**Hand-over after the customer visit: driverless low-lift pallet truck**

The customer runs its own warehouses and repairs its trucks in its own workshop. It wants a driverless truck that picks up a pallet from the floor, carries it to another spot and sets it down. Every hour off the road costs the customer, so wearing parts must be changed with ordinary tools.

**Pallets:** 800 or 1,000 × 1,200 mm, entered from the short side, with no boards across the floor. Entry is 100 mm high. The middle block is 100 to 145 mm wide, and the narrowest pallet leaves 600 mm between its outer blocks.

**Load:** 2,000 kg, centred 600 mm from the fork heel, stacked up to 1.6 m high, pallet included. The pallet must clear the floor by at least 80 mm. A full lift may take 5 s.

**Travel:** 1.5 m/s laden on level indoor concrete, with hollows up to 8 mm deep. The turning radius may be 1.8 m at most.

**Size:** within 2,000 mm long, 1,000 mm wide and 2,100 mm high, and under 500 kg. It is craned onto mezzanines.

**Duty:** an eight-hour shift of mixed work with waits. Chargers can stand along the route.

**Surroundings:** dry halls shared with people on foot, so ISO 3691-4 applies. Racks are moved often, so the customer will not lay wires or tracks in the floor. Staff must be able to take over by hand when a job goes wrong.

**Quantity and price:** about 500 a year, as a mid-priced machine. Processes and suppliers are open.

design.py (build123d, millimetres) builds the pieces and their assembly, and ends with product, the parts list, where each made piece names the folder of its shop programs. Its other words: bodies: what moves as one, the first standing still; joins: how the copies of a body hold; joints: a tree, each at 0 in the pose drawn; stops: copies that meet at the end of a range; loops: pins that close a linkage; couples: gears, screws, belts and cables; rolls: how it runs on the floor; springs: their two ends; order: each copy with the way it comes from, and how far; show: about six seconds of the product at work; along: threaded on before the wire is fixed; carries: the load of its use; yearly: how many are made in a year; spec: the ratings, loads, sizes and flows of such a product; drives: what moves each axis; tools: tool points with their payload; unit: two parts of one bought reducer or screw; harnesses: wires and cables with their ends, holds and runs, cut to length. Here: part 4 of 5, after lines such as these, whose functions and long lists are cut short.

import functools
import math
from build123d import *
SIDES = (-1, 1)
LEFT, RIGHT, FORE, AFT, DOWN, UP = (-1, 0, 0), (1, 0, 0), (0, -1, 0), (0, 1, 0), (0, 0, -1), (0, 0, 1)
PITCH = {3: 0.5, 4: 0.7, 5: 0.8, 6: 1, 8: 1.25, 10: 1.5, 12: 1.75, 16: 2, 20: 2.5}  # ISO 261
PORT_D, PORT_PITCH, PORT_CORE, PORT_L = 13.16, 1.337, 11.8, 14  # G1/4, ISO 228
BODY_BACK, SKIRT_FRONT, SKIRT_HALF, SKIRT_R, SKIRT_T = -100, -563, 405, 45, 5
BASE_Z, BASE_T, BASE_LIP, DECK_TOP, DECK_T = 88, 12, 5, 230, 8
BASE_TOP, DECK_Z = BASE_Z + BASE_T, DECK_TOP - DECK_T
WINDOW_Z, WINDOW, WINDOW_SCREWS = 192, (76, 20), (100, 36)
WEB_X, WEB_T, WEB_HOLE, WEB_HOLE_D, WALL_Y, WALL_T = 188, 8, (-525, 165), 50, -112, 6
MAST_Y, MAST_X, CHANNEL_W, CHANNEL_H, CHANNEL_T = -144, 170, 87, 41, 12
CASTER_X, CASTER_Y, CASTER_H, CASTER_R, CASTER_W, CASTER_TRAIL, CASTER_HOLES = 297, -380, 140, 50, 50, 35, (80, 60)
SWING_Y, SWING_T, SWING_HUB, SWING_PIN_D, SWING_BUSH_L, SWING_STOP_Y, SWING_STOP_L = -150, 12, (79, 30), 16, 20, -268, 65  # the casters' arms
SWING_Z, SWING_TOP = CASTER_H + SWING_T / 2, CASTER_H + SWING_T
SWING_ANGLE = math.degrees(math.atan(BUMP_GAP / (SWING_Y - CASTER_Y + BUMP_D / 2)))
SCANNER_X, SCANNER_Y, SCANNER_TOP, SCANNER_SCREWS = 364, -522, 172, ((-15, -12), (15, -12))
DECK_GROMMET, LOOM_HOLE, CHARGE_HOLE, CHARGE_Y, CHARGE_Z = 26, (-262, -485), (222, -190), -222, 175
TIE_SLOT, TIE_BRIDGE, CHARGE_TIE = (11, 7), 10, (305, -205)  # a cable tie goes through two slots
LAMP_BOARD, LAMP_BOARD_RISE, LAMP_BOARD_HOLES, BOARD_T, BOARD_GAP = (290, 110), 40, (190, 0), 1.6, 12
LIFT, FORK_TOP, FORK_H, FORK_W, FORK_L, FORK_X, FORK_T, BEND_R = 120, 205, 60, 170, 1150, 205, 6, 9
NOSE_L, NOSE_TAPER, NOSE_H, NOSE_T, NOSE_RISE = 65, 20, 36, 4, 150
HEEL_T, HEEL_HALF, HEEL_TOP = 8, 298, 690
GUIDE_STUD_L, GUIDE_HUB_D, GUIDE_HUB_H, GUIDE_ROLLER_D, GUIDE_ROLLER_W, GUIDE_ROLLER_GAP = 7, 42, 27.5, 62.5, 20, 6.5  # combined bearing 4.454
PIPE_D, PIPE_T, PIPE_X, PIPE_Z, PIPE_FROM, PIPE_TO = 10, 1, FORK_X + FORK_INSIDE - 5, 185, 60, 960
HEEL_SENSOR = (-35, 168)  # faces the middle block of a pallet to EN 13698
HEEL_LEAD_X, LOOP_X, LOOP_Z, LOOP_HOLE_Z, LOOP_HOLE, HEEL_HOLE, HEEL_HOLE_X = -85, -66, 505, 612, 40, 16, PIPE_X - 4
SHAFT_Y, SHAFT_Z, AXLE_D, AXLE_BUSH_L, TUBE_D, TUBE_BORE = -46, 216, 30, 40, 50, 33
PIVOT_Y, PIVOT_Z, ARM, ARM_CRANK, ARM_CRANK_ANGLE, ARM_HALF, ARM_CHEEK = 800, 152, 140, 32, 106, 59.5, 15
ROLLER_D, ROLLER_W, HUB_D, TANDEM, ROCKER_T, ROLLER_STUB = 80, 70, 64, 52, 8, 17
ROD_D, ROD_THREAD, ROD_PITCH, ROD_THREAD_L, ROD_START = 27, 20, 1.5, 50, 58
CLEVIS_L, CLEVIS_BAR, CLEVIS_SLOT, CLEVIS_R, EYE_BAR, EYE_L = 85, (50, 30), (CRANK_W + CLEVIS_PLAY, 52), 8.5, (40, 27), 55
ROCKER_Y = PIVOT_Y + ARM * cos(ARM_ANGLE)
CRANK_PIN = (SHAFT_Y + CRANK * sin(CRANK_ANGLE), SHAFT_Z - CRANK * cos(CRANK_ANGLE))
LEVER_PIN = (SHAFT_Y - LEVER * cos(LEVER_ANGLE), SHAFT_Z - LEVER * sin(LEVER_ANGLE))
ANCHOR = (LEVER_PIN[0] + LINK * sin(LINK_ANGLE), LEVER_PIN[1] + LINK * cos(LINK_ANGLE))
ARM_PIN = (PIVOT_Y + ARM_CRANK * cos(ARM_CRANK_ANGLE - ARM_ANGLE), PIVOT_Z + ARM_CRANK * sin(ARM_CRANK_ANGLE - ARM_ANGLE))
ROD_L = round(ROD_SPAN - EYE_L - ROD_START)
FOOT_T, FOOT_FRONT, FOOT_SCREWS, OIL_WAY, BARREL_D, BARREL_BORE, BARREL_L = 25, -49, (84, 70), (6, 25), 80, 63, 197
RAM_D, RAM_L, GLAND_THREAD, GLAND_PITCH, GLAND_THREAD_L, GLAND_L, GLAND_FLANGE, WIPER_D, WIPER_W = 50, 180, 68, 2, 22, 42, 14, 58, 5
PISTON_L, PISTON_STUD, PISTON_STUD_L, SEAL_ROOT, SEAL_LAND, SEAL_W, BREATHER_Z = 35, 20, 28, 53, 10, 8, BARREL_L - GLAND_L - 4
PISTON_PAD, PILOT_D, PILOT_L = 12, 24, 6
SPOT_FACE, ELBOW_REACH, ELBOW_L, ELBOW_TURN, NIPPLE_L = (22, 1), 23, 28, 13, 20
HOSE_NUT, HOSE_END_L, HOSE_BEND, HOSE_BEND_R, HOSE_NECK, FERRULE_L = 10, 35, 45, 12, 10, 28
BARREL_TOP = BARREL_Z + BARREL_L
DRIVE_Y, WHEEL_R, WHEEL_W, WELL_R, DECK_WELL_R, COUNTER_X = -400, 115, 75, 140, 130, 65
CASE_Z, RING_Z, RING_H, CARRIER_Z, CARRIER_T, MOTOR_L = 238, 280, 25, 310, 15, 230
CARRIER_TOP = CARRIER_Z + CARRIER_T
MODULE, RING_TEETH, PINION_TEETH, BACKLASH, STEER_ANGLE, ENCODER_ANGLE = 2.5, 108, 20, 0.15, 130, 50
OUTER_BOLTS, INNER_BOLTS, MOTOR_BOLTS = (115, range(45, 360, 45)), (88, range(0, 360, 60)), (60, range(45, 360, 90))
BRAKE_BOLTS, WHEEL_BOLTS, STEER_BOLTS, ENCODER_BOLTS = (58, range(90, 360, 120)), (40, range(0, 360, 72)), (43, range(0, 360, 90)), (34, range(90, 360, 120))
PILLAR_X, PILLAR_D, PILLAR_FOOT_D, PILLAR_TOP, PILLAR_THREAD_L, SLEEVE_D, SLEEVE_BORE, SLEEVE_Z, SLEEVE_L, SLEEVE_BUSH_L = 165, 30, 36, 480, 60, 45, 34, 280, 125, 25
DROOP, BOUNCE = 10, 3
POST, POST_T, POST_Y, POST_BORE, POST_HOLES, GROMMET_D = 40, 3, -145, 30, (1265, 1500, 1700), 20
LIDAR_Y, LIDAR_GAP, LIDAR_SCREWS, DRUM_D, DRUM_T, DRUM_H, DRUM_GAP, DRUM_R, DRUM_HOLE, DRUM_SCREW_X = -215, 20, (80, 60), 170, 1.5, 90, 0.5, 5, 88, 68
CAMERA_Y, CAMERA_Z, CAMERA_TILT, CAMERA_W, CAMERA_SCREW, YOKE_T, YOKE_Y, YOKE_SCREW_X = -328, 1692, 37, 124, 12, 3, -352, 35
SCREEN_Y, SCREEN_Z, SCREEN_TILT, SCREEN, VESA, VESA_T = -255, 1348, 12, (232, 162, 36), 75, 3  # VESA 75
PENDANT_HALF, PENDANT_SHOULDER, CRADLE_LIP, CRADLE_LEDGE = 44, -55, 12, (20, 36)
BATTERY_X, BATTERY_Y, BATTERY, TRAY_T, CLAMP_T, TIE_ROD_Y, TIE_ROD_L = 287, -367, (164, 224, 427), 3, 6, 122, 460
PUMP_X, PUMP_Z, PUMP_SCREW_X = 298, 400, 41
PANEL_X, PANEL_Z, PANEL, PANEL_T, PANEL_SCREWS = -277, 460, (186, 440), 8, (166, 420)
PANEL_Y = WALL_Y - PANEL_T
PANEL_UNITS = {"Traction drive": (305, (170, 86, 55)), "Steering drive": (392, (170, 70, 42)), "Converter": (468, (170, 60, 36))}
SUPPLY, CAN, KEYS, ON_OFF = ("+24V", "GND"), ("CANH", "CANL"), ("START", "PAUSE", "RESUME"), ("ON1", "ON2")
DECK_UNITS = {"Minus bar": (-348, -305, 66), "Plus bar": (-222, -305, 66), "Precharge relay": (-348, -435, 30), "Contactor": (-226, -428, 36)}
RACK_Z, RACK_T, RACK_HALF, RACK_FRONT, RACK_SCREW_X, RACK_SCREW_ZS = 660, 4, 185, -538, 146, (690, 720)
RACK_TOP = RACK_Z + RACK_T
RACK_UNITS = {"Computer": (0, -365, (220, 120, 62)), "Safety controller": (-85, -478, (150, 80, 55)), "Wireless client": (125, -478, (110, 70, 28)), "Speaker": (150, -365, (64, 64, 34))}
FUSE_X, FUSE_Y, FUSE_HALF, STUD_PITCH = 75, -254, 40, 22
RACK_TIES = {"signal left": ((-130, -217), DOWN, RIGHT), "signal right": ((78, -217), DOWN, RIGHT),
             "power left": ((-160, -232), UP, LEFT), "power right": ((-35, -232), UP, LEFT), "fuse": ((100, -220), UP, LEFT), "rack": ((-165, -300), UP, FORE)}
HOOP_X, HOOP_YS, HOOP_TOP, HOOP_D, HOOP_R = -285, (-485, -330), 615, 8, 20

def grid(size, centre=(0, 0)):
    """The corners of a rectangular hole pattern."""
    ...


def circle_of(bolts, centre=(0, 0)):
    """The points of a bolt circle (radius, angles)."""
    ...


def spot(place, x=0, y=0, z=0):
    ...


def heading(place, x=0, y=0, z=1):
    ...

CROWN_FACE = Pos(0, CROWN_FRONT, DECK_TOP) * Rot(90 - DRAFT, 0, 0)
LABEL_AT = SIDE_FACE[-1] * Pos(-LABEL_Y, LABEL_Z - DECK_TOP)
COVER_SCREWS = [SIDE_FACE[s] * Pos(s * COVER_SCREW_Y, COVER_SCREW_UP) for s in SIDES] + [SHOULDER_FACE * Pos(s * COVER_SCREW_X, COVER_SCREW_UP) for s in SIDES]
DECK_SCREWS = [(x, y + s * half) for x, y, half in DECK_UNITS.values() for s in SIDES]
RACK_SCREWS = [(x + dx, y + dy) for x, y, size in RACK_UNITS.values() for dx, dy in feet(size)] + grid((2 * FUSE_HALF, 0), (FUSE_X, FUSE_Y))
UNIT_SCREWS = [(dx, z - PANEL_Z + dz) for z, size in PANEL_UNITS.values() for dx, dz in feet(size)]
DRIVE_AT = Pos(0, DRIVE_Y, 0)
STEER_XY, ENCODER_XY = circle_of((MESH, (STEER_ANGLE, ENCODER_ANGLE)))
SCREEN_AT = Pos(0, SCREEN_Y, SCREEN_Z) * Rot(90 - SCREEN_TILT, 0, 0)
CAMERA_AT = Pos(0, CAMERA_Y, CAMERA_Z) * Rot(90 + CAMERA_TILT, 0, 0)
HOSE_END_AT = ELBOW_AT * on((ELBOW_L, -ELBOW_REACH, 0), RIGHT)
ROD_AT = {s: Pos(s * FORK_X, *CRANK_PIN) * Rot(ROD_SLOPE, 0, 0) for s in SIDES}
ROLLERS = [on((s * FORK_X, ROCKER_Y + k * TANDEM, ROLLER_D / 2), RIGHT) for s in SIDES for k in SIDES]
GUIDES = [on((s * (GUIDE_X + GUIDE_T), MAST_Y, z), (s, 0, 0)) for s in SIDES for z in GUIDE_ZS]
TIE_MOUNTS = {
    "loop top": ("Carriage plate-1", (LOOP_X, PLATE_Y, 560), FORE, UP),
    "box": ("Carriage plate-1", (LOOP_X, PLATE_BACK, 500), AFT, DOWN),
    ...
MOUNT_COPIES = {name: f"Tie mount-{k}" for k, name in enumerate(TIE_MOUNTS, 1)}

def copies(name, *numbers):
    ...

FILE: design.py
def every(name, count):
    return copies(name, *range(1, count + 1))


def one(*names, number=1):
    return [f"{name}-{number}" for name in names]


def pair(name, k):
    """The k-th pair of copies."""
    return copies(name, 2 * k - 1, 2 * k)


def four(name, k):
    """The k-th four copies."""
    return pair(name, 2 * k - 1) + pair(name, 2 * k)


def mounts(*names):
    return [MOUNT_COPIES[name] for name in names]


def made(material, finish, *names, **more):
    return {name: {"folder": name.lower().replace(" ", "_"), "material": material, "finish": finish, **more} for name in names}


def standard(size, *names, **more):
    return {name: {"bought": size, **more} for name in names}


def unit(name, grams, finish, material="steel", **more):
    return {"bought": name, "grams": grams, "finish": finish, "material": material, **more}


def threads(points, d, length, way=UP, male=False, pitch=None):
    return [{"male": male, "d": d, "pitch": pitch or PITCH[d], "from": tuple(Vector(p)), "to": tuple(Vector(p) + Vector(way) * length)} for p in points]


def at_height(points, z):
    return [(x, y, z) for x, y in points]


def bush(bore, outside, length):
    return {"bought": f"wrapped steel bush with bronze and PTFE lining, {bore} x {outside} x {length}, ISO 3547", "finish": "bronze", "material": "steel"}


def hex_spacer(d, high):
    return {"bought": f"hex spacer M{d} x {high}, male-female", "finish": "brass", "material": "brass", "threads": threads([(0, 0)], d, 6, DOWN, True) + threads([(0, 0, high)], d, 9, DOWN)}


def hinge(name, parent, body, at, axis=RIGHT, **more):
    return {"name": name, "type": "hinge", "on": parent, "moves": body, "at": at, "axis": axis, **more}


def put(names, way=None, travel=60):
    return {"put": [names] if isinstance(names, str) else names, **({"from": way, "travel": travel} if way else {})}


def group(name, *steps):
    return {"group": name, "steps": list(steps)}


def joined(how, first, *others):
    return [[first, other, how] for other in others]


S235, S355, CRMO = "mild steel S235", "structural steel S355", "alloy steel 42CrMo4"
BLACK, WHITE, ZINC = "#1e1e22 paint", "#f2efea plastic", "zinc steel"
CASTER = "swivel caster 100 x 50, cast polyurethane on iron, 500 kg"
ROLLER = "pallet truck load roller 80 x 70, cast polyurethane 92 Shore A bonded to a steel core, 550 kg"
GUIDE = "combined bearing 4.454, 62.5 mm, weld-in stud, side roller adjustable by 1.5 mm"
GEARBOX = "vertical helical-bevel wheel gearbox 24:1, 400 Nm, oil filled"
MOTOR = "servo motor 48 V 1.5 kW 3000 rpm 4.8 Nm with absolute encoder, separate safe sin/cos track and thermistor"
BRAKE = "spring-applied brake 16 Nm 24 V 25 W with hand-release lever"
SLEWING = "sealed four-point slewing bearing, 108 teeth module 2.5"
STEERING = "servo motor 48 V 400 W with absolute encoder, thermistor and planetary gearbox 25:1"
ENCODER = "multiturn absolute encoder 58 mm, CANopen Safety, 24 V"
ARC_LAMP = "red arc warning lamp 24 V 9 W"
TOUCHSCREEN = "10 inch touchscreen 24 V 8 W, Ethernet"
PENDANT = "hand pendant with five keys, 24 V, CAN"
PANEL_THREAD = threads([(0, 0)], 22, 14, DOWN, True, 1)
HANDS = ((1, "left", -1), (2, "right", 1))
OUTWARD, INWARD = heading(CROWN_FACE), heading(CROWN_FACE, z=-1)

PIECES = {
    **made(S235, BLACK, "Base plate", "Skirt", "Deck", "Chassis web", "Cross web", "Wheel guard", "Rack post", "Beam block", "Rear wall", "Pedestal cheek", "Caster stool", "Bump post", "Cover tab", "Loom hoop", "Fan bracket", "Switch bracket",
           "Bumper band", "Carriage plate", "Cable bracket", "Carriage lid", "Cable pipe", "Top beam", "Post", "Screen arm", "Screen plate", "Shelf", "Camera yoke", "Lamp stem",
           "Battery tray", "Battery clamp", "Hatch cover"),
    **made(S355, BLACK, "Guide channel", "Fork", "Pivot boss", "Bearing rib", "Inner rib", "Guide plate", "Carriage head", "Lever tube", "Crank", "Lever arm", "Link",
           "Rod eye", "Rocker plate", "Cylinder foot", "Drive carrier", "Guide sleeve", "Guide rib", "Caster arm", "Caster hub"),
    **made(S235, BLACK, "Fork nose", threads=threads([(0, 0)], 18, NOSE_T, FORE, pitch=1)),
    **made(S355, BLACK, "Heel plate", threads=threads([(HEEL_SENSOR[0], 0, HEEL_SENSOR[1])], 18, HEEL_T, FORE, pitch=1)),
    **made(S355, ZINC, "Clevis", threads=threads([(0, CLEVIS_L)], ROD_THREAD, CLEVIS_L - CLEVIS_SLOT[1], FORE, pitch=ROD_PITCH)),
    **made(S355, BLACK, "Push rod", threads=threads([(0, 0, ROD_L)], ROD_THREAD, ROD_THREAD_L - 4, DOWN, True, ROD_PITCH)),
    **made(S355, BLACK, "Cylinder barrel", threads=threads([(0, 0, BARREL_L)], GLAND_THREAD, GLAND_THREAD_L, DOWN, pitch=GLAND_PITCH)),
    **made("ductile iron", "blackened steel", "Gland", threads=threads([(0, 0, -GLAND_THREAD_L)], GLAND_THREAD, GLAND_THREAD_L, UP, True, GLAND_PITCH)),
    **made(CRMO, "chrome", "Pillar"),
    **made("steel C45", "chrome", "Ram", threads=threads([(0, 0, PILOT_L + 1 - RAM_L)], PISTON_STUD, PISTON_STUD_L + 3 - PILOT_L)),
    **made("ductile iron", "steel", "Piston", threads=threads([(0, 0, PILOT_L)], PISTON_STUD, PISTON_STUD_L - PILOT_L, male=True)),
    **made("cast steel", BLACK, "Roller arm"),
    **made(CRMO, ZINC, "Rocker pin", "Rod pin", "Clevis pin", "Caster pin", "Link pin", "Anchor pin", "Pivot pin", "Lever axle"),
    **made(CRMO, "blackened steel", "Steering pinion", "Roller axle"),
    **made(S235, ZINC, "Spring cap", "Computer rack"),
    **made("spring steel", "blackened steel", "Drive spring", "Caster spring"),
    **made("acetal (POM)", "white plastic", "Encoder pinion"),
    **made("ABS", WHITE, "Cover", "Vent panel"),
    **made("acrylic", "#101216 plastic", "Badge"),
    **made("acrylic", "#a8d4f0 plastic", "Arch lens"),
    **made("aluminium 5052-H32", BLACK, "Rating plate", "Lidar drum"),
    **made("aluminium 6061-T6", "aluminium", "Control plate", "Pack plate"),
    **made(S235, "#f0a030 paint", "Holster", "Pendant cradle"),
    **made("FR4", "green plastic", "IO board", "Lamp board"),

    **standard("ISO4762 M3x8", "IO board screw"),
    **standard("ISO4762 M4x8", "Computer screw"),
    **standard("ISO4762 M4x10", "Drive screw", "Terminal screw"),
    **standard("ISO4762 M4x12", "Encoder screw"),
    **standard("ISO4762 M4x30", "Fan screw"),
    **standard("ISO4762 M5x12", "Pinion screw"),
    **standard("ISO4762 M5x35", "Lidar screw"),
    **standard("ISO4762 M6x12", "Rack screw"),
    **standard("ISO4762 M6x14", "Control plate screw", "Pack plate screw"),
    **standard("ISO4762 M6x20", "Steering motor screw"),
    **standard("ISO4762 M6x55", "Brake screw"),
    **standard("ISO4762 M8x16", "Caster screw", "Stem screw"),
    **standard("ISO4762 M8x20", "Stool screw"),
    **standard("ISO4762 M8x30", "Motor screw", "Race screw"),
    **standard("ISO4762 M8x40", "Foot screw"),
    **standard("ISO4762 M8x55", "Case screw"),
    **standard("ISO4762 M10x30", "Wheel screw"),
    **standard("ISO4762 M10x40", "Head screw"),
    **standard("ISO4762 M12x45", "Ram screw"),
    **standard(f"ISO4017 M10x{SWING_STOP_L}", "Caster stop screw"),
    **standard("ISO4032 M10", "Caster lock nut"),
    **standard("RIVET 3x4.4", "Plate rivet", material="aluminium", finish="aluminium"),
    **standard("ISO7089 M6", "Cover washer"),
    **standard("ISO7089 M12", "Ram washer"),
    **standard("ISO7040 M16", "Pillar nut"),
    **standard("spacer sleeve 12.5 x 18 x 26.5", "Ram sleeve", material="steel", finish=ZINC),
    **standard("ISO7380 M3x5", "Holster screw"),
    **standard("ISO7380 M4x8", "Drum screw", "Yoke screw"),
    **standard("ISO7380 M4x10", "Camera screw", "Screen screw"),
    **standard("ISO7380 M4x12", "Window screw", "Badge screw"),
    **standard("ISO4762 M5x70", "Scanner screw", finish="blackened steel"),
    **standard("ISO7380 M6x12", "Cover screw"),
    **standard("ISO7380 M6x12", "Bumper screw", finish="blackened steel"),
    **standard("ISO7380 M5x10", "Hatch screw", finish="blackened steel"),
    **standard("ISO7380 M5x16", "Charging plate screw"),
    **standard("ISO10642 M10x25", "Pack screw"),
    **standard("ISO10642 M3x10", "Lamp board screw"),
    **standard("ISO10642 M10x45", "Beam screw"),
    **standard("ISO4026 M4x10", "Pinion set screw"),
    **standard("MAGNET 40x8", "Pendant magnet"),
    **standard("ROD M8x460", "Tie rod"),
    **standard("ISO10511 M3", "Lamp board nut"),
    **standard("ISO10511 M4", "Badge nut"),
    **standard("ISO7040 M8", "Tie rod nut"),
    **standard("ISO4032 M20", "Preload nut"),
    **standard("ISO4035 M20", "Preload lock nut"),
    **standard("ISO4035 M20x1.5", "Rod lock nut"),
    **standard("ISO4035 M12x1", "Lift switch nut"),
    **standard("BEARING 6204", "Bearing inner ring", "Bearing outer ring"),
    **standard("circlip DIN 471 16 x 1", "Caster circlip", "Rod circlip", material="spring steel", finish="blackened steel", flexible=True),
    **standard("circlip DIN 471 20 x 1.2", "Clevis circlip", "Link circlip", "Anchor circlip", "Rocker circlip", material="spring steel", finish="blackened steel", flexible=True),
    **standard("circlip DIN 471 30 x 1.5", "Axle circlip", material="spring steel", finish="blackened steel", flexible=True),
    **standard("slotted pin ISO 8752 5 x 32", "Roll pin", material="spring steel", finish="blackened steel"),
    **standard("shim washer DIN 988 20 x 28 x 1", "Roller shim", material="steel", finish="steel"),
    **standard("wide washer 5.3 x 20 x 1.5", "Pinion washer", material="steel", finish=ZINC),
    **standard("spacer sleeve 5.3 x 10 x 50", "Scanner spacer", material="steel", finish="blackened steel"),
    **standard("spacer sleeve 5.3 x 10 x 20", "Lidar spacer", material="steel", finish=ZINC),
    **standard("compression limiter sleeve 6.2 x 8 x 3.6", "Cover sleeve", material="steel", finish=ZINC),
    **standard("sensor lock nut M18 x 1", "Photocell nut", material="brass", finish="nickel", threads=threads([(0, 0)], 18, 4, pitch=1)),
    **standard("panel nut M22 x 1", "Panel nut", material="brass", finish="nickel", threads=threads([(0, 0)], 22, 4, pitch=1)),
    **{f"{name} grommet": {"bought": f"rubber grommet for a {hole} mm hole", "material": "rubber EPDM", "finish": "black rubber"}
       for name, hole in (("Post", GROMMET_D), ("Deck", DECK_GROMMET), ("Base", DECK_GROMMET), ("Web", WEB_HOLE_D), ("Loop", LOOP_HOLE), ("Heel", HEEL_HOLE), ("Rib", HEEL_HOLE))},
    **standard("rubber end bush for 10 x 1 conduit", "Pipe bush", material="rubber EPDM", finish="black rubber"),
    **standard("split strain-relief bushing 12 x 30", "Cable bushing", material="rubber EPDM", finish="black rubber"),
    **standard("adhesive cable tie mount 20 x 20", "Tie mount", material="PA6", finish="black plastic"),
    "Drum spacer": hex_spacer(4, DRUM_H), "Lamp board spacer": hex_spacer(3, BOARD_GAP), "IO board spacer": hex_spacer(3, BOARD_GAP),
    "Axle bush": bush(30, 34, 40), "Crank bush": bush(20, 23, 30), "Eye bush": bush(16, 18, 40), "Lever bush": bush(20, 23, 25),
    "Link bush": bush(20, 23, 10), "Arm bush": bush(20, 23, 30), "Sleeve bush": bush(30, 34, 25), "Caster bush": bush(16, 18, 20),
    "Breather": unit("sintered breather M5", 2, "bronze", "bronze", threads=threads([(0, 0)], 5, 6, DOWN, True)),
    "Piston seal": unit("U-cup piston seal 63 x 53 x 7, NBR", 7, "black rubber", "rubber NBR"),
    "Wiper": unit("metal-cased wiper 50 x 58 x 5, NBR", 6, "black rubber", "rubber NBR"),
    "Lifting eye": unit("eye bolt DIN 580 M12", 180, ZINC, threads=threads([(0, 0)], 12, 20, DOWN, True)),

    "Caster plate": unit(CASTER, 650, ZINC), "Caster fork": unit(CASTER, 900, ZINC), "Caster wheel": unit(CASTER, 1400, "#8a2a1e plastic", "polyurethane"),
    "Roller hub": unit(ROLLER, 970, "blackened steel"), "Roller tread": unit(ROLLER, 155, "#26262a plastic", "polyurethane"),
    "Guide stud": unit(GUIDE, 330, "steel"), "Guide roller": unit(GUIDE, 220, "steel"),
    "Drive wheel": unit("drive wheel 230 x 75, polyurethane on cast iron", 7500, "#8a2a1e plastic", "cast iron"),
    "Gear case": unit(GEARBOX, 14000, "dark grey paint", "cast iron"), "Input pinion": unit(GEARBOX, 230, "steel"), "Countershaft": unit(GEARBOX, 1400, "steel"),
    "Wheel shaft": unit(GEARBOX, 3100, "steel", threads=threads(at_height(circle_of(WHEEL_BOLTS), 5), 10, 20)),
    "Slewing gear": unit(SLEWING, 4900, "blackened steel", threads=threads(circle_of(OUTER_BOLTS), 8, 20)),
    "Slewing race": unit(SLEWING, 2700, "steel", threads=threads(circle_of(INNER_BOLTS), 8, 20, DOWN)),
    "Traction motor": unit(MOTOR, 8500, "black paint", "aluminium", threads=threads(circle_of(MOTOR_BOLTS), 8, 20) + threads(at_height(circle_of(BRAKE_BOLTS), MOTOR_L), 6, 15, DOWN)),
    "Traction rotor": unit(MOTOR, 3800, "steel"),
    "Brake": unit(BRAKE, 2500, ZINC), "Brake disc": unit(BRAKE, 300, "dark grey paint"),
    "Steering motor": unit(STEERING, 2900, "black paint", "aluminium"), "Steering shaft": unit(STEERING, 300, "steel", threads=threads([(0, 0, 0.5)], 5, 14)),
    "Steering encoder": unit(ENCODER, 300, "aluminium", "aluminium"), "Encoder shaft": unit(ENCODER, 40, "steel"),
    "Power pack": unit("hydraulic power pack 48 V 1.2 kW, 5.6 L/min, with 1 L tank, check valve, 95 bar relief valve, 24 V start solenoid, throttled 24 V lowering valve and hand lowering screw", 10500, "dark grey paint", "aluminium",
                       threads=threads(grid((2 * PUMP_SCREW_X, 0)), 10, 20, FORE) + threads([(-55, -95, 0)], PORT_D, PORT_L, RIGHT, pitch=PORT_PITCH)),
    "Hose nipple": unit("hydraulic adapter G1/4", 35, ZINC, threads=threads([(0, 0), (0, 0, NIPPLE_L)], PORT_D, 11, DOWN, True, PORT_PITCH)),
    "Hose elbow": unit("adjustable hydraulic elbow G1/4", 90, ZINC,
                       threads=threads([(0, 0)], PORT_D, 11, AFT, True, PORT_PITCH) + threads([(ELBOW_L, -ELBOW_REACH)], PORT_D, 11, LEFT, True, PORT_PITCH)),
    "Hose end": unit("swaged fitting DN6 with G1/4 swivel nut, straight", 60, ZINC, threads=threads([(0, 0)], PORT_D, HOSE_NUT, DOWN, pitch=PORT_PITCH)),
    "Hose bend": unit("swaged fitting DN6 with G1/4 swivel nut, 45 degrees", 70, ZINC, threads=threads([(0, 0)], PORT_D, HOSE_NUT, DOWN, pitch=PORT_PITCH)),

    "Battery": unit("LiFePO4 battery 48 V 46 Ah with protection, thermistors, CAN management and a switched charge port with 50 A fuse", 26000, "#2a4a78 paint"),
    "Charging plate": unit("charging contact plate, two poles, 60 A", 450, "copper", "copper"),
    "Traction drive": unit("servo drive 48 V 40 A, 100 A peak, CAN, with 24 V logic supply and two-channel safe torque off", 950, "aluminium", "aluminium"),
    "Steering drive": unit("servo drive 48 V 12 A, 30 A peak, CAN, with 24 V logic supply and two-channel safe torque off", 550, "aluminium", "aluminium"),
    "Converter": unit("DC converter 48 V to 24 V 10 A, with remote on-off input", 500, "aluminium", "aluminium"),
    "Main fuse": unit("fuse block 58 V with 50 A main fuse and 10 A control fuse", 140, "red plastic", "PA6-GF30"),
    "Contactor": unit("DC contactor 48 V 100 A with 24 V coil and mirror contact", 380, "black plastic", "PA6-GF30"),
    "Precharge relay": unit("precharge relay 48 V 10 A with 24 V coil and 22 ohm pulse resistor", 120, "black plastic", "PA6-GF30"),
    "Plus bar": unit("fused bus bar 5 x M6, branches of 40, 30 and 15 A", 170, "red plastic", "PA6-GF30"),
    "Minus bar": unit("bus bar 5 x M6 150 A", 160, "black plastic", "PA6-GF30"),
    "Computer": unit("fanless navigation computer 24 V 35 W with six-port PoE switch, CAN and protected 24 V outputs", 1900, "dark grey paint", "aluminium"),
    "Safety controller": unit("two-channel safety controller 24 V 5 W with sin/cos speed monitor, CANopen Safety and pulse-tested 2 A outputs", 480, "yellow plastic", "PC"),
    "Wireless client": unit("wireless client, powered over Ethernet, 4 W", 280, "grey paint", "aluminium"),
    "Speaker": unit("voice sounder 24 V 3 W", 130, "black plastic", "ABS"),
    "Fan": unit("fan 80 x 25, 24 V 2 W", 90, "black plastic", "PBT-GF30"),
    "Contact edge": unit("self-adhesive safety contact edge 28 x 32 with end resistor", 1200, "black rubber", "rubber EPDM"),
    "Corner scanner": unit("safety laser scanner 270 degrees with eight switched field sets, 24 V 3 W", 200, "#55585e plastic", "aluminium", threads=threads(SCANNER_SCREWS, 5, 15, DOWN)),
    "Low camera": unit("stereo depth camera, USB, 3 W", 130, "#3c3c44 plastic", "aluminium", threads=threads(grid(WINDOW_SCREWS), 4, 9, DOWN)),
    "Depth camera": unit("time-of-flight obstacle camera, powered over Ethernet, 6 W", 380, "black plastic", "aluminium",
                         threads=[t for s in SIDES for t in threads(grid((0, 2 * CAMERA_SCREW), (s * CAMERA_W / 2, 0)), 4, 9, (-s, 0, 0))]),
    "Navigation lidar": unit("360 degree navigation lidar, powered over Ethernet, 10 W", 800, "#6a1c1c plastic", "aluminium", threads=threads(grid(LIDAR_SCREWS), 5, 12)),
    "Photocell": unit("diffuse photoelectric sensor M18, 24 V, PNP, on while clear", 35, "nickel", "brass", threads=threads([(0, 0)], 18, 34, DOWN, True, 1)),
    "Lift switch": unit("inductive sensor M12, 4 mm, 24 V, PNP", 20, "nickel", "brass", threads=threads([(0, 0)], 12, 34, DOWN, True, 1)),
    "Arc lamp": unit(ARC_LAMP, 450, "black paint", "aluminium", threads=threads([(0, 0)], 8, 12, male=True)), "Arc lens": unit(ARC_LAMP, 30, "#f0402a plastic", "PC"),
    "Screen": unit(TOUCHSCREEN, 900, "black plastic", "aluminium", threads=threads(grid((VESA, VESA)), 4, 9)), "Screen glass": unit(TOUCHSCREEN, 100, "#4a5266 plastic", "glass"),
    "Pendant": unit(PENDANT, 300, "#f0b020 plastic", "ABS"), "Pendant boot": unit(PENDANT, 15, "black plastic", "PA6"),
    "Pendant plug": unit("round metal plug, 8 poles", 60, "nickel", "zinc"),
    "Pendant socket": unit("round panel socket, 8 poles", 35, "nickel", "zinc", threads=PANEL_THREAD),
    "Stop button": unit("emergency stop button 22 mm, two break contacts, 24 V 3 A", 60, "red plastic", "PA6", threads=PANEL_THREAD),
    "Stop collar": unit("emergency stop collar 60 mm", 3, "yellow plastic", "PC"),
    "Selector": unit("on-off selector switch 22 mm, 24 V 3 A", 45, "black plastic", "PA6", threads=PANEL_THREAD),
    "Push button": unit("flush push button 22 mm, 24 V 3 A", 35, "stainless steel", "stainless steel", threads=PANEL_THREAD),
}

BODIES = {
    "chassis": [],
    "carriage": one("Carriage plate", "Heel plate", "Carriage lid", "Carriage head", "Ram", "Ram sleeve", "Ram washer", "Ram screw", "Piston", "Piston seal", "Lever axle", "Loop grommet", "Hatch cover")
    + every("Hatch screw", 4) + every("Rib grommet", 2) + every("Heel grommet", 2) + every("Pipe bush", 4) + every("Head screw", 4) + every("Photocell", 3) + every("Photocell nut", 3)
    + [c for name in ("Bearing rib", "Inner rib", "Guide rib", "Guide plate", "Fork", "Fork nose", "Cable pipe", "Axle circlip", "Pivot pin", "Roll pin") for c in every(name, 2)]
    + every("Guide stud", 4) + every("Pivot boss", 4) + mounts("loop top", "box", "pallet", "left side", "right side", "left heel", "right heel"),
    "lever": one("Lever tube", "Lever arm", "Lever bush") + every("Crank", 4) + every("Crank bush", 2) + every("Axle bush", 2),
    "links": every("Link", 2) + every("Link bush", 2) + one("Link pin", "Link circlip"),
    "carrier": one("Drive carrier", "Traction motor", "Brake", "Slewing race", "Steering motor", "Steering encoder") + every("Guide sleeve", 2) + every("Sleeve bush", 4)
    + every("Motor screw", 4) + every("Brake screw", 3) + every("Race screw", 6) + every("Steering motor screw", 4) + every("Encoder screw", 3),
    "steering head": one("Slewing gear", "Gear case") + every("Case screw", 7),
    "drive wheel": one("Drive wheel", "Wheel shaft") + every("Wheel screw", 5),
    "countershaft": one("Countershaft"),
    "traction rotor": one("Traction rotor", "Input pinion", "Brake disc"),
    "steering pinion": one("Steering shaft", "Steering pinion", "Pinion washer", "Pinion screw"),
    "encoder pinion": one("Encoder shaft", "Encoder pinion", "Pinion set screw"),
}
JOINTS = [
    {"name": "lift", "type": "slide", "on": "chassis", "moves": "carriage", "at": (0, MAST_Y, BARREL_TOP), "axis": UP, "range": [-LIFT, 0]},
    hinge("lever", "carriage", "lever", (0, SHAFT_Y, SHAFT_Z)),
    hinge("links", "lever", "links", (0, *LEVER_PIN)),
    {"name": "suspension", "type": "slide", "on": "chassis", "moves": "carrier", "at": (PILLAR_X, DRIVE_Y, CARRIER_Z), "axis": UP, "range": [-DROOP, BOUNCE]},
    hinge("steering", "carrier", "steering head", (0, DRIVE_Y, RING_Z), UP, range=[-95, 95]),
    hinge("traction", "steering head", "drive wheel", (0, DRIVE_Y, WHEEL_R)),
    hinge("countershaft", "steering head", "countershaft", (COUNTER_X, DRIVE_Y, CASE_Z), UP),
    hinge("traction rotor", "carrier", "traction rotor", (0, DRIVE_Y, CARRIER_TOP), UP),
    hinge("steering pinion", "carrier", "steering pinion", spot(DRIVE_AT, *STEER_XY, CARRIER_TOP), UP),
    hinge("encoder pinion", "carrier", "encoder pinion", spot(DRIVE_AT, *ENCODER_XY, CARRIER_TOP), UP),
]
LOOPS = [{"between": ["links", "chassis"], "at": (0, *ANCHOR), "axis": RIGHT}]
# Welds are MAG fillets; those of the cranks fill their bevels flush. Screws and studs in tapped metal go in with medium thread locker.
# Open edges that no machine breaks are dressed by hand with the welds, before coating.
# Wrapped bushes, spring pins and bearing bores are drawn at their fitted size
JOINS = [
    *joined("weld", "Base plate-1", "Skirt-1", "Wheel guard-1", *every("Chassis web", 2), *every("Guide channel", 2), *every("Pedestal cheek", 2)),
    *joined("weld", "Deck-1", "Skirt-1", "Loom hoop-1", *every("Chassis web", 2), *every("Guide channel", 2), *every("Bump post", 2), *every("Rear wall", 2), *every("Cover tab", 4)),
    *joined("weld", "Deck-1", *every("Rack post", 2)), *joined("weld", "Rear wall-1", "Fan bracket-1"), *joined("weld", "Guide channel-1", "Cable bracket-1"), *joined("weld", "Guide channel-2", "Switch bracket-1"),
    *joined("weld", "Heel plate-1", "Carriage lid-1", *every("Fork", 2), *every("Bearing rib", 2), *every("Inner rib", 2), *every("Guide rib", 2)),
    *joined("weld", "Carriage plate-1", "Carriage lid-1", *every("Bearing rib", 2), *every("Guide rib", 2), *every("Guide plate", 2)),
    *joined("weld", "Lever tube-1", "Lever arm-1", *every("Crank", 4)), *joined("weld", "Holster-1", "Pendant cradle-1"),
    *joined("weld", "Cylinder foot-1", "Cylinder barrel-1"), *joined("weld", "Drive carrier-1", *every("Guide sleeve", 2)),
    *joined("weld", "Post-1", "Top beam-1", "Shelf-1", "Screen arm-1"), *joined("weld", "Screen arm-1", "Screen plate-1"),
    *joined("press", "Lever tube-1", *every("Axle bush", 2)), *joined("press", "Lever arm-1", "Lever bush-1"), *joined("press", "Gland-1", "Wiper-1"), *joined("snap", "Piston-1", "Piston seal-1"), *joined("press", "Top beam-1", "Cable bushing-1"),
    *joined("press", "Traction rotor-1", "Input pinion-1", "Brake disc-1"),
    *joined("press", "Pendant socket-1", "Pendant plug-1"),
    *joined("glue", "Bumper band-1", "Contact edge-1"), *joined("glue", "Cover-1", *every("Vent panel", 2)), *joined("glue", "Badge-1", *every("Arch lens", 2)),
    *joined("glue", "Pendant-1", "Pendant magnet-1"), *joined("magnet", "Pendant magnet-1", "Pendant cradle-1"),
    *joined("snap", "Lever axle-1", *every("Axle circlip", 2)), *joined("snap", "Link pin-1", "Link circlip-1"), *joined("snap", "Anchor pin-1", "Anchor circlip-1"),
    *[[host, mount, "glue"] for mount, (host, *_) in zip(MOUNT_COPIES.values(), TIE_MOUNTS.values())],
]
ORDER = []

for k, place in enumerate(GUIDES, 1):
    BODIES[f"guide roller {k}"] = [f"Guide roller-{k}"]
    JOINTS.append(hinge(f"guide roller {k}", "carriage", f"guide roller {k}", spot(place, z=GUIDE_ROLLER_GAP + GUIDE_ROLLER_W / 2)))
    JOINS += joined("weld", f"Guide plate-{(k + 1) // 2}", f"Guide stud-{k}")

for k, hand, s in HANDS:
    BODIES |= {
        f"{hand} rod": one("Push rod", "Rod eye", "Eye bush", "Rod lock nut", "Clevis", "Clevis pin", "Clevis circlip", number=k),
        f"{hand} arm": one("Roller arm", "Rod pin", "Rod circlip", "Rocker pin", "Rocker circlip", number=k) + pair("Arm bush", k),
        f"{hand} rocker": pair("Rocker plate", k) + pair("Roller axle", k),
        f"{hand} caster arm": one("Caster arm", "Caster hub", "Caster plate", number=k) + pair("Caster bush", k) + four("Caster screw", k),
        f"{hand} caster": [f"Caster fork-{k}"],
        f"{hand} caster wheel": [f"Caster wheel-{k}"],
    }
    JOINTS += [
        hinge(f"{hand} rod", "lever", f"{hand} rod", (s * FORK_X, *CRANK_PIN)),
        hinge(f"{hand} arm", "carriage", f"{hand} arm", (s * FORK_X, PIVOT_Y, PIVOT_Z)),
        hinge(f"{hand} rocker", f"{hand} arm", f"{hand} rocker", (s * FORK_X, ROCKER_Y, ROLLER_D / 2), range=[-62, 5]),  # swings freely, with no stop; the floor sets its angle
        hinge(f"{hand} caster arm", "chassis", f"{hand} caster arm", (s * CASTER_X, SWING_Y, SWING_Z), LEFT, range=[0, SWING_ANGLE]),
        hinge(f"{hand} caster", f"{hand} caster arm", f"{hand} caster", (s * CASTER_X, CASTER_Y, CASTER_H - 12), UP),
        hinge(f"{hand} caster wheel", f"{hand} caster", f"{hand} caster wheel", (s * CASTER_X, CASTER_Y + CASTER_TRAIL, CASTER_R)),
    ]
    LOOPS.append({"between": [f"{hand} rod", f"{hand} arm"], "at": (s * FORK_X, *ARM_PIN), "axis": RIGHT})
    JOINS += [
        *joined("weld", f"Guide channel-{k}", f"Beam block-{k}", f"Rear wall-{k}"),
        *joined("weld", f"Cross web-{k}", "Base plate-1", f"Pedestal cheek-{k}", f"Chassis web-{k}"), *joined("weld", "Deck-1", f"Pedestal cheek-{k}"),
        *joined("weld", f"Fork-{k}", *one("Fork nose", "Cable pipe", "Bearing rib", "Inner rib", number=k), *pair("Pivot boss", k)),
        *joined("weld", f"Push rod-{k}", f"Rod eye-{k}"), *[[f"{name} pin-{k}", f"{name} circlip-{k}", "snap"] for name in ("Clevis", "Rod", "Rocker", "Caster")],
        *joined("weld", f"Caster hub-{k}", f"Caster arm-{k}"), *joined("press", f"Caster hub-{k}", *pair("Caster bush", k)), *joined("weld", *pair("Crank", k)),
        *joined("press", f"Rod eye-{k}", f"Eye bush-{k}"), *joined("press", f"Crank bush-{k}", *pair("Crank", k)), *joined("press", f"Roller arm-{k}", *pair("Arm bush", k)),
        *joined("press", f"Link-{k}", f"Link bush-{k}"), *joined("press", f"Cable pipe-{k}", *pair("Pipe bush", k)),
        *joined("press", f"Guide sleeve-{k}", *pair("Sleeve bush", k)), *joined("press", f"Roll pin-{k}", f"Pivot boss-{2 * k}", f"Pivot pin-{k}"),
    ]
    for r in (2 * k - 1, 2 * k):
        BODIES[f"roller {r}"] = one("Roller hub", "Roller tread", number=r) + pair("Bearing outer ring", r)
        BODIES[f"{hand} rocker"] += pair("Bearing inner ring", r) + pair("Roller shim", r)
        JOINTS.append(hinge(f"roller {r}", f"{hand} rocker", f"roller {r}", spot(ROLLERS[r - 1])))
        JOINS += [*joined("press", f"Roller hub-{r}", *pair("Bearing outer ring", r)),
                  *joined("press", f"Roller axle-{r}", *pair("Bearing inner ring", r), *pair("Rocker plate", k))]
        ORDER.append(group(f"roller {r}", put(one("Roller hub", "Roller tread", number=r)),
                           put(one("Bearing inner ring", "Bearing outer ring", number=2 * r - 1), LEFT), put(one("Bearing inner ring", "Bearing outer ring", number=2 * r), RIGHT),
                           put(f"Roller axle-{r}", RIGHT, 100), put(f"Roller shim-{2 * r - 1}", LEFT), put(f"Roller shim-{2 * r}", RIGHT)))
    ORDER += [
        group(f"{hand} rocker", put(f"Rocker plate-{2 * k - 1}"), put(f"@roller {2 * k - 1}", RIGHT), put(f"@roller {2 * k}", RIGHT), put(f"Rocker plate-{2 * k}", RIGHT)),
        group(f"{hand} link", put(f"Link-{k}"), put(f"Link bush-{k}", RIGHT)),
        group(f"{hand} rod", put(f"Push rod-{k}"), put(f"Rod eye-{k}", AFT), put(f"Eye bush-{k}", RIGHT),
              put(f"Rod lock nut-{k}", heading(ROD_AT[s], 0, -1, 0)), put(f"Clevis-{k}", heading(ROD_AT[s], 0, -1, 0))),
        group(f"{hand} leg", put(f"Roller arm-{k}"), put(f"Arm bush-{2 * k - 1}", LEFT), put(f"Arm bush-{2 * k}", RIGHT),
              put(f"@{hand} rocker", DOWN, 100), put(f"Rocker pin-{k}", LEFT, 140), put(f"Rocker circlip-{k}", RIGHT),
              put(f"@{hand} rod", UP), put(f"Rod pin-{k}", LEFT, 140), put(f"Rod circlip-{k}", RIGHT)),
        group(f"{hand} fork", put(f"Fork-{k}"), put(pair("Pivot boss", k), DOWN), put(f"Fork nose-{k}", DOWN, 80), put(f"Cable pipe-{k}", FORE, 1000)),
        group(f"{hand} caster arm", put(f"Caster arm-{k}"), put(f"Caster hub-{k}", AFT), put(f"Caster bush-{2 * k - 1}", LEFT), put(f"Caster bush-{2 * k}", RIGHT),
              put(f"Caster stool-{k}", DOWN), put(f"Caster pin-{k}", LEFT, 120), put(f"Caster circlip-{k}", RIGHT)),
    ]

ORDER += [
    group("lever", put("Lever tube-1"), put("Lever arm-1", RIGHT, 260), put("Crank-2", LEFT), put("Crank-1", LEFT), put("Crank-3", RIGHT), put("Crank-4", RIGHT),
          put("Axle bush-1", LEFT), put("Axle bush-2", RIGHT), put("Crank bush-1", LEFT), put(["Crank bush-2", "Lever bush-1"], RIGHT),
          put("@left link", LEFT), put("Link pin-1", LEFT, 80), put("@right link", RIGHT), put("Link circlip-1", RIGHT)),
    group("linkage", put("@lever"), *[step for k, hand, s in HANDS for step in (put(f"@{hand} leg", AFT), put(f"Clevis pin-{k}", (s, 0, 0), 80), put(f"Clevis circlip-{k}", (-s, 0, 0)))]),
    group("carriage", put("Heel plate-1"), put(every("Guide rib", 2), FORE), put(every("Inner rib", 2), FORE, 320), put(every("Bearing rib", 2), FORE, 320), put("@left fork", AFT, 320), put("@right fork", AFT, 320),
          put("Carriage plate-1", FORE, 120), put("Carriage lid-1", UP, 260), put(every("Guide plate", 2), FORE),
          *[put(f"{name}-{k}", heading(place)) for name in ("Guide stud", "Guide roller") for k, place in enumerate(GUIDES, 1)],  # the bearings come apart for welding and coating
          {"put": mounts("box", "pallet"), "path": [(0, 30, 0), (50, 0, 0), (0, 100, 0)]},
          put(mounts("left side", "left heel"), LEFT), put(mounts("right side", "right heel"), RIGHT), put(mounts("loop top") + ["Loop grommet-1"], FORE),
          put("Rib grommet-1", RIGHT), put("Rib grommet-2", LEFT), put(every("Heel grommet", 2) + copies("Pipe bush", 1, 3), FORE, 30), put(copies("Pipe bush", 2, 4), AFT, 30),
          put(every("Photocell", 2), AFT), {"put": every("Photocell nut", 2), "path": [(0, -45, 0), (0, 0, -80)]},
          {"put": ["@linkage"], "turn": {"at": (0, PIVOT_Y, PIVOT_Z), "axis": RIGHT, "angle": 9}, "path": [(0, 16, 0), (0, 0, -300)]},  # arms first, then the lever swings up
          put("Lever axle-1", RIGHT, 700), put("Axle circlip-1", LEFT, 200), put("Axle circlip-2", RIGHT, 200), put("Photocell-3", AFT), {"put": ["Photocell nut-3"], "path": [(0, -40, 0), (0, 0, -60)]},
          *[step for k, hand, s in HANDS for step in (put(f"Pivot pin-{k}", (s, 0, 0), 190), put(f"Roll pin-{k}", DOWN))]),

    group("cylinder", put("Cylinder foot-1"), put("Cylinder barrel-1", UP), group("ram", put("Ram-1"), put("Piston-1", DOWN), put("Piston seal-1", DOWN)), put("@ram", UP, 100),
          group("gland", put("Gland-1"), put("Wiper-1", UP)), put("@gland", UP, 220), put(one("Hose elbow", "Breather"), FORE)),
    group("drive", put("Drive carrier-1"), put(every("Guide sleeve", 2), UP), put(copies("Sleeve bush", 1, 3), DOWN), put(copies("Sleeve bush", 2, 4), UP),
          put(one("Slewing race", "Slewing gear"), DOWN), put(every("Race screw", 6), UP),
          put(one("Traction motor", "Traction rotor"), UP, 100), put(every("Motor screw", 4), DOWN, 80), put(one("Brake", "Brake disc"), UP), put(every("Brake screw", 3), UP, 80),
          put(one("Steering motor", "Steering shaft"), UP, 340), put(every("Steering motor screw", 4), UP), put("Steering pinion-1", DOWN), put("Pinion washer-1", DOWN), put("Pinion screw-1", DOWN),
          put(one("Steering encoder", "Encoder shaft"), UP, 340), put(every("Encoder screw", 3), UP), put("Encoder pinion-1", DOWN),
          put("Pinion set screw-1", (*circle_of((1, [ENCODER_ANGLE + 180 / PINION_TEETH]))[0], 0)),
          put(one("Gear case", "Input pinion", "Countershaft", "Wheel shaft"), DOWN), put(every("Case screw", 7), DOWN, 80), put("Drive wheel-1", LEFT, 200), put(every("Wheel screw", 5), LEFT)),
    group("post", put("Top beam-1"), put("Post-1", UP), put("Shelf-1", UP), put("Screen arm-1", FORE), put("Screen plate-1", FORE), put(every("Post grommet", 3), FORE, 20), put("Cable bushing-1", DOWN),
          put("Lamp stem-1", DOWN), put("Stem screw-1", UP), put(every("Lidar spacer", 4), UP), put("Navigation lidar-1", UP), put(every("Lidar screw", 4), DOWN),
          put(one("Arc lamp", "Arc lens"), DOWN, 30), put(every("Drum spacer", 2), UP), put("Camera yoke-1", DOWN), put(every("Yoke screw", 2), DOWN),
          put("Depth camera-1", heading(CAMERA_AT)), put(pair("Camera screw", 1), LEFT), put(pair("Camera screw", 2), RIGHT),
          put(one("Screen", "Screen glass"), heading(SCREEN_AT)), put(every("Screen screw", 4), heading(SCREEN_AT, z=-1)),
          group("holster", put("Holster-1"), put("Pendant cradle-1", FORE)), put("@holster", RIGHT), put(every("Holster screw", 2), RIGHT)),
    group("control plate", put("Control plate-1"), put(one(*PANEL_UNITS), FORE), put(every("Drive screw", len(UNIT_SCREWS)), FORE), put(every("IO board spacer", 6), FORE),
          put("IO board-1", FORE), put(every("IO board screw", 6), FORE)),
    group("cover", put("Cover-1"), put("Vent panel-1", RIGHT), put("Vent panel-2", LEFT), put("Rating plate-1", LEFT), put(every("Plate rivet", 4), heading(LABEL_AT)),
          put(every("Lamp board screw", 4), OUTWARD), put(every("Lamp board spacer", 4), INWARD), put("Lamp board-1", INWARD), put(every("Lamp board nut", 4), INWARD),
          put("Badge-1", OUTWARD), put(every("Arch lens", 2), OUTWARD), put(every("Badge screw", 4), OUTWARD), put(every("Badge nut", 4), INWARD),
          put(every("Stop collar", 2), UP), put(one("Selector", "Pendant socket") + every("Stop button", 2) + every("Push button", 3), UP), put(every("Panel nut", 7), DOWN),
          put(mounts("cover rear", "cover keys", "cover corner", "cover right", "crown left", "crown right", "crown rear"), DOWN), put(mounts("crown front"), INWARD)),
    group("deck", put("Deck-1"), put(every("Bump post", 2), DOWN)),

    put("Base plate-1"), put(every("Pedestal cheek", 2), UP), put(every("Guide channel", 2), UP), put(every("Chassis web", 2), UP), put(every("Cross web", 2) + ["Wheel guard-1"], UP, 200),
    put("Skirt-1", UP, 200), put("@deck", UP, 700),
    put(every("Rear wall", 2), UP, 600), put("Beam block-1", LEFT), put("Beam block-2", RIGHT), put(every("Cover tab", 4) + every("Rack post", 2) + ["Loom hoop-1"], UP), put(one("Fan bracket", "Switch bracket", "Cable bracket"), FORE),
    put(mounts("loop foot", "switches"), FORE), put(mounts("skirt left", "skirt right"), AFT, 100), put(every("Deck grommet", 2), UP, 30),
    put("Base grommet-1", DOWN), put("Web grommet-1", LEFT, 30), put("Web grommet-2", RIGHT, 30),
    put(every("Caster spring", 2), DOWN, 160), put("@left caster arm", AFT, 350), put("@right caster arm", AFT, 350), put(every("Stool screw", 8), DOWN),
    *[group(f"{hand} caster stop", put(f"Caster stop screw-{k}"), put(f"Caster lock nut-{k}", UP, 70)) for k, hand, _ in HANDS],
    put("@left caster stop", DOWN), put("@right caster stop", DOWN),  # the screws jack the arms up against their springs, and level the truck
    *[put(one("Caster plate", "Caster fork", "Caster wheel", number=k), DOWN) for k in (1, 2)], put(every("Caster screw", 8), DOWN, 150),
    {"put": ["Low camera-1"], "path": [(0, 120, 0), (0, 0, 650)]}, put(every("Window screw", 4), FORE),
    {"put": pair("Scanner spacer", 1), "path": [(0, 0, -62), (-90, -90, 0)]}, {"put": pair("Scanner spacer", 2), "path": [(0, 0, -62), (90, -90, 0)]},
    put("Corner scanner-1", (-1, -1, 0), 120), put("Corner scanner-2", (1, -1, 0), 120), put(every("Scanner screw", 4), UP, 80),
    put("Charging plate-1", RIGHT), put(every("Charging plate screw", 2), RIGHT),
    put("Bumper band-1", DOWN), put(every("Bumper screw", 4), FORE), put(pair("Bumper screw", 3), LEFT), put(pair("Bumper screw", 4), RIGHT), put("Contact edge-1", DOWN),
    group("pack", put("Power pack-1"), put("Pack plate-1", AFT), put(every("Pack screw", 2), AFT), put("Hose nipple-1", LEFT, 30)),
    {"put": ["@pack"], "path": [(0, -75, 0), (0, 0, 600)]}, put(every("Pack plate screw", 4), FORE),
    put("@carriage", UP, 820), put("Anchor pin-1", LEFT, 120), put("Anchor circlip-1", RIGHT),
    put("@cylinder", UP, 660), put(every("Foot screw", 4), UP), put("Carriage head-1", UP, 300), put(every("Head screw", 4), UP), put("Ram sleeve-1", UP), put("Ram washer-1", UP), put("Ram screw-1", UP),
    put("Hose end-1", heading(HOSE_END_AT), 20), put("Hose bend-1", LEFT, 20), put(every("Lift switch", 2), FORE), put(every("Lift switch nut", 2), FORE),
    {"put": ["@control plate"], "path": [(0, -75, 0), (0, 0, 600)]}, put(every("Control plate screw", 4), FORE), put("Fan-1", RIGHT), put(every("Fan screw", 4), RIGHT, 40),
    put(one(*DECK_UNITS), UP), put(every("Terminal screw", len(DECK_SCREWS)), UP),
    put(every("Pillar", 2), UP, 200), put("@drive", UP, 950), put(every("Pillar nut", 2), DOWN),  # tightened once the sleeves have lined the pillars up
    put(every("Drive spring", 2), UP, 180), put(every("Spring cap", 2), UP, 140), put(every("Preload nut", 2), UP), put(every("Preload lock nut", 2), UP),
    put("Battery tray-1", UP), put(every("Tie rod", 2), UP), put(pair("Tie rod nut", 1), UP, 470), put("Battery-1", UP, 700), put("Battery clamp-1", UP), put(pair("Tie rod nut", 2), UP),
    put("Computer rack-1", UP, 280), put(every("Rack screw", 4), FORE), put(pair("Rack screw", 3), UP), put(one(*RACK_UNITS, "Main fuse"), UP), put(every("Computer screw", len(RACK_SCREWS)), UP),
    put("Hatch cover-1", AFT), put(every("Hatch screw", 4), AFT), put("@post", UP, 160), put(every("Beam screw", 4), UP), put("Lidar drum-1", UP, 180), put(every("Drum screw", 2), UP),
    {"put": ["@cover"], "path": [(0, 0, 8), (0, -520, 0)]}, *[put(f"Cover {part}-{k}", heading(place)) for k, place in enumerate(COVER_SCREWS, 1) for part in ("sleeve", "washer", "screw")],
    put(every("Lifting eye", 2), UP), group("pendant", put(one("Pendant", "Pendant boot")), put("Pendant magnet-1", AFT)),
    {"put": ["@pendant"], "path": [(0, -CRADLE_LIP - 1, 0), (160, 0, 0)]}, put("Pendant plug-1", UP),
]


# Wiring. Rails:
#   48 V, 50 A fuse beside the battery's plug, 16 mm2: contactor, plus bar, then traction drive (31 A; 40 A fuse, 10 mm2), steering drive (9 A; 15 A fuse, 2.5 mm2)
#     and power pack (28 A, only at a standstill; 30 A fuse, 6 mm2). The precharge relay fills the drives' capacitors before the contactor closes.
#   48 V, 10 A fuse, 1.5 mm2, ahead of the contactor: precharge relay, and the converter, which the selector turns on.
#   Charging, 46 A, 16 mm2: skirt plate to the battery's own fused charge port, which is dead off the charger.
#   24 V, 10 A: converter to IO board, whose fuses feed the computer (5 A), the safety controller and its outputs (4 A), and sensors, drive logic, fan and arches (2 A).
# Each drive has its motor's phases, absolute encoder and thermistor. Drives, steering encoder, battery, pendant, safety controller and computer share CAN.
# The safety controller reads both stop buttons, the contact edge, the scanners, the fork tips, the wheel's speed and angle and the contactor's mirror contact.
# It picks the scanners' fields by speed and angle, and allows 0.3 m/s forks first (ISO 3691-4). A scanner or fork tip makes it ramp the truck down, then take
# the torque off both drives (STO1, STO2), let the brake fall in and cut the feed of lowering valve and pump solenoid. A stop button, the edge or a missed
# ramp does all that at once and drops the contactor too. These lines cross the IO board as plain copper; its processor can't switch them.
def port(copy, by, at, out, **more):
    return {"on": copy, "by": by, "at": at, "out": out, **more}


def socket(ref, board="IO board-1"):
    return {"board": board, "ref": ref}


def front_port(name, by, x, z, **more):
    """A socket in the face of a unit on the control plate."""
    height, size = PANEL_UNITS[name]
    return port(f"{name}-1", by, (PANEL_X + x, PANEL_Y - size[2], height + z), FORE, row=RIGHT, **more)


def terminals(name, high, pitch, out):
    return port(f"{name}-1", "ring M6", (*DECK_UNITS[name][:2], DECK_TOP + high), out, row=UP,
                pins={str(k + 1): (DECK_UNITS[name][0], DECK_UNITS[name][1] + y, DECK_TOP + high) for k, y in enumerate(pitch)})


def fuse_stud(k, out):
    at = (FUSE_X + k * STUD_PITCH, FUSE_Y, RACK_TOP + 26)
    return port("Main fuse-1", "ring M6", at, out, row=UP, pins={"1": at})


def tied(name, bundle):
    _, at, normal, along = TIE_MOUNTS[name]
    return {"tie": MOUNT_COPIES[name], "at": tuple(Vector(at) + Vector(normal) * (5.2 + bundle / 2)), "along": along}


def on_bridge(name, bundle):
    at, side, along = RACK_TIES[name]
    return {"tie": "Computer rack-1", "at": (*at, RACK_Z + RACK_T / 2 + side[2] * (RACK_T + bundle + 0.4) / 2), "along": along}


def on_hoop(at, along):
    return {"tie": "Loom hoop-1", "at": at, "along": along}


def tied_up(*via):
    return {"via": list(via), "cover": "ties"}


def branch(at, along):
    return {"at": at, "along": along}


def cable(kind, d, start, end, *nets, first=1, pins=None, amps=0.1):
    """Its cores take the pins from first onward at the start; at the end those of a standard socket, as (pin, colour), or else from 1 onward."""
    colours = ("brown", "blue", "black", "white", "grey", "pink", "green", "yellow", "red", "violet", "orange")
    far = pins or list(enumerate(colours, 1))
    return {"kind": kind, "d": d, "from": start, "to": end, "cores": [[net, str(first + k), str(far[k][0]), far[k][1], amps] for k, net in enumerate(nets)]}


def ready(kind, d, start, end, amps=0.3):
    return {"kind": kind, "d": d, "from": start, "to": end, "amps": amps}


def lead(name, after, start, way, end, **conductors):
    """A harness of one run, from a to b."""
    return {"name": name, "after": after, "ends": {"a": start, "b": end}, "runs": [["a", *way, "b"]], **conductors}


PAIR, TWO_PAIRS, TWIN, SENSOR, FEEDBACK = "2x0.14 twisted pair cable", "4x0.25 twisted pair cable", "2x0.25 cable", "3x0.14 flex cable", "8x0.14 screened flex cable"
M8_SENSOR, M12_CAN = ((1, "brown"), (3, "blue"), (4, "black")), ((2, "red"), (3, "black"), (4, "white"), (5, "blue"))  # IEC 60947-5-2; CiA 303-1
BATTERY_SIDE, COMPUTER_BACK, WIRED = BATTERY_X - BATTERY[0] / 2, RACK_UNITS["Computer"][1] + RACK_UNITS["Computer"][2][1] / 2, "Computer screw-1"
on_computer = lambda by, x, **more: port("Computer-1", by, (x, COMPUTER_BACK, 702), AFT, row=RIGHT, keyed="labelled", **more)
on_safety = lambda by, y, z, **more: port("Safety controller-1", by, (-148, y, z), LEFT, row=AFT, **more)
feedback = lambda axis: [f"{axis}_{net}" for net in ("5V", "0V", "CLOCK", "CLOCK_N", "DATA", "DATA_N", "PTC1", "PTC2")]
scanner = lambda hand: [*SUPPLY, *[f"{hand.upper()}_{net}" for net in ("OSSD1", "OSSD2", "WARNING", "FIELD_A1", "FIELD_A2", "FIELD_B1", "FIELD_B2", "FIELD_C1", "FIELD_C2")]]
down_the_fork = lambda s: [(s * x, y, z) for x, y, z in ((HEEL_HOLE_X, -15, 215), (HEEL_HOLE_X, -4, PIPE_Z + 1), (PIPE_X, PIPE_FROM, PIPE_Z), (PIPE_X, 500, PIPE_Z),
                                                         (PIPE_X, PIPE_TO, PIPE_Z), (PIPE_X - 4, 1050, PIPE_Z), (PIPE_X - 18, 1082, 183))]

HARNESSES = [
    {"name": "Power", "after": WIRED,
     "ends": {"battery": port("Battery-1", "SB50", (BATTERY_SIDE + 12, -282, DECK_TOP + TRAY_T + BATTERY[2]), UP, row=AFT),
              "pump": port("Power pack-1", "screw", (PUMP_X - 68, PANEL_Y - 83, PUMP_Z + 155), FORE, row=UP, pitch=16),
              "fuse in": fuse_stud(1, RIGHT), "control fuse": fuse_stud(0, AFT), "fuse out": fuse_stud(-1, LEFT),
              "precharge": terminals("Precharge relay", 34, (-11, 11), RIGHT), "contactor": terminals("Contactor", 58, (-13, 13), LEFT),
              "plus": terminals("Plus bar", 22, range(-44, 45, STUD_PITCH), LEFT), "minus": terminals("Minus bar", 22, range(-44, 45, STUD_PITCH), RIGHT),
              "traction": front_port("Traction drive", "screw", -40, -25, pitch=14), "steering": front_port("Steering drive", "XT60", -40, -20),
              "converter": front_port("Converter", "pluggable 5.08 2", 30, 16)},
     "holds": {"split": branch((172, -274, 738), LEFT), "fuse": on_bridge("fuse", 13), "right": on_bridge("power right", 17), "left": on_bridge("power left", 17),
               "high": on_hoop((HOOP_X + 13, HOOP_YS[1], 560), DOWN), "low": on_hoop((HOOP_X, HOOP_YS[1] - 14, 410), DOWN)},
     "runs": [["battery", 76, (208, -281, 724), "split", 86, "fuse in"], ["split", 125, "fuse", 140, "right"], ["fuse out", 88, "right"], ["control fuse", 125, (50, -226, 688), "right"],
              tied_up("right", 130, "left", 230, (-215, -245, 668), (-262, -310, 625), "high", 160, "low"), ["fuse", 260, (170, -218, 680), (200, -228, 640), (212, -243, 585), (228, -232, 557), "pump"],
              ["high", 230, (-262, -290, 490), "converter"], ["high", 315, (-275, -300, 470), (-310, -260, 385), "steering"], ["low", 260, (-305, -325, 345), (-317, -260, 300), "traction"],
              ["low", 210, (-290, -400, 300), "precharge"], ["low", 225, (-283, -390, 335), "contactor"], ["low", 180, (-268, -325, 300), "plus"], ["low", 185, (-302, -325, 300), "minus"]],
     "wires": [["BAT+", "battery.1", "fuse in.1", "16 mm2 silicone red", 45], ["GND", "battery.2", "minus.1", "16 mm2 silicone black", 45],
               ["FUSED+", "fuse out.1", "contactor.1", "16 mm2 silicone red", 40], ["+48V", "contactor.2", "plus.1", "16 mm2 silicone red", 40],
               ["+48V", "plus.2", "traction.1", "10 mm2 silicone red", 31], ["GND", "minus.2", "traction.2", "10 mm2 silicone black", 31],
               ["+48V", "plus.3", "pump.1", "6 mm2 silicone red", 28], ["GND", "minus.3", "pump.2", "6 mm2 silicone black", 28],
               ["+48V", "plus.4", "steering.1", "2.5 mm2 silicone red", 9], ["GND", "minus.4", "steering.2", "2.5 mm2 silicone black", 9],
               ["CONTROL+", "control fuse.1", "converter.1", "1.5 mm2 silicone red", 5], ["GND", "minus.5", "converter.2", "1.5 mm2 silicone black", 5],
               ["CONTROL+", "control fuse.1", "precharge.1", "1.5 mm2 silicone red", 2], ["+48V", "precharge.2", "plus.4", "2.5 mm2 silicone red", 2]]},
    {"name": "Charge", "after": WIRED,
     "ends": {"plate": port("Charging plate-1", "lead", (SKIRT_HALF, CHARGE_Y, CHARGE_Z), LEFT, row=UP, pitch=9),
              "battery": port("Battery-1", "SB50", (CHARGE_HOLE[0], BATTERY_Y + BATTERY[1] / 2, 330), AFT, row=UP, fitted_in_place=True)},
     "holds": {"deck": {"tie": "Deck-1", "at": (*CHARGE_TIE, DECK_Z - 7.8), "along": LEFT}},
     "runs": [["plate", 120, "deck", 275, (250, -194, 192), (225, -190, 200), (*CHARGE_HOLE, DECK_TOP), (222, -180, 295), "battery"]],
     "wires": [["CHARGE+", "plate.1", "battery.1", "16 mm2 silicone red", 46], ["CHARGE-", "plate.2", "battery.2", "16 mm2 silicone black", 46]]},
    lead("Control supply", "IO board screw-1", front_port("Converter", "JST VH 2", -50, 16), [110, (PANEL_X - 50, -190, 515)], socket("J1"),
         wires=[["VIN", "a.1", "b.1", "AWG16 red", 7], ["GND", "a.2", "b.2", "AWG16 black", 7]]),
    # The motor's terminals lie inside its box, behind a cable gland that takes the flexing
    lead("Traction phases", WIRED, port("Traction motor-1", "screw", (-100, DRIVE_Y + 18, 520), LEFT, row=AFT, pitch=9), [380, (-175, -370, 515), (-222, -310, 440), (-222, -265, 350)],
         front_port("Traction drive", "Powerpole 3", 55, 27), wires=[[f"T_{phase}", f"a.{k}", f"b.{k}", "6 mm2 silicone black", 31] for k, phase in enumerate("UVW", 1)]),
    lead("Traction encoder", WIRED, port("Traction motor-1", "lead", (-100, DRIVE_Y - 18, 520), LEFT), [465, (-195, -405, 505), (-243, -345, 420), (-232, -270, 310)],
         front_port("Traction drive", "Micro-Fit 2x4", 55, -25), cables=[cable(FEEDBACK, 5.4, "a", "b", *feedback("T"))]),
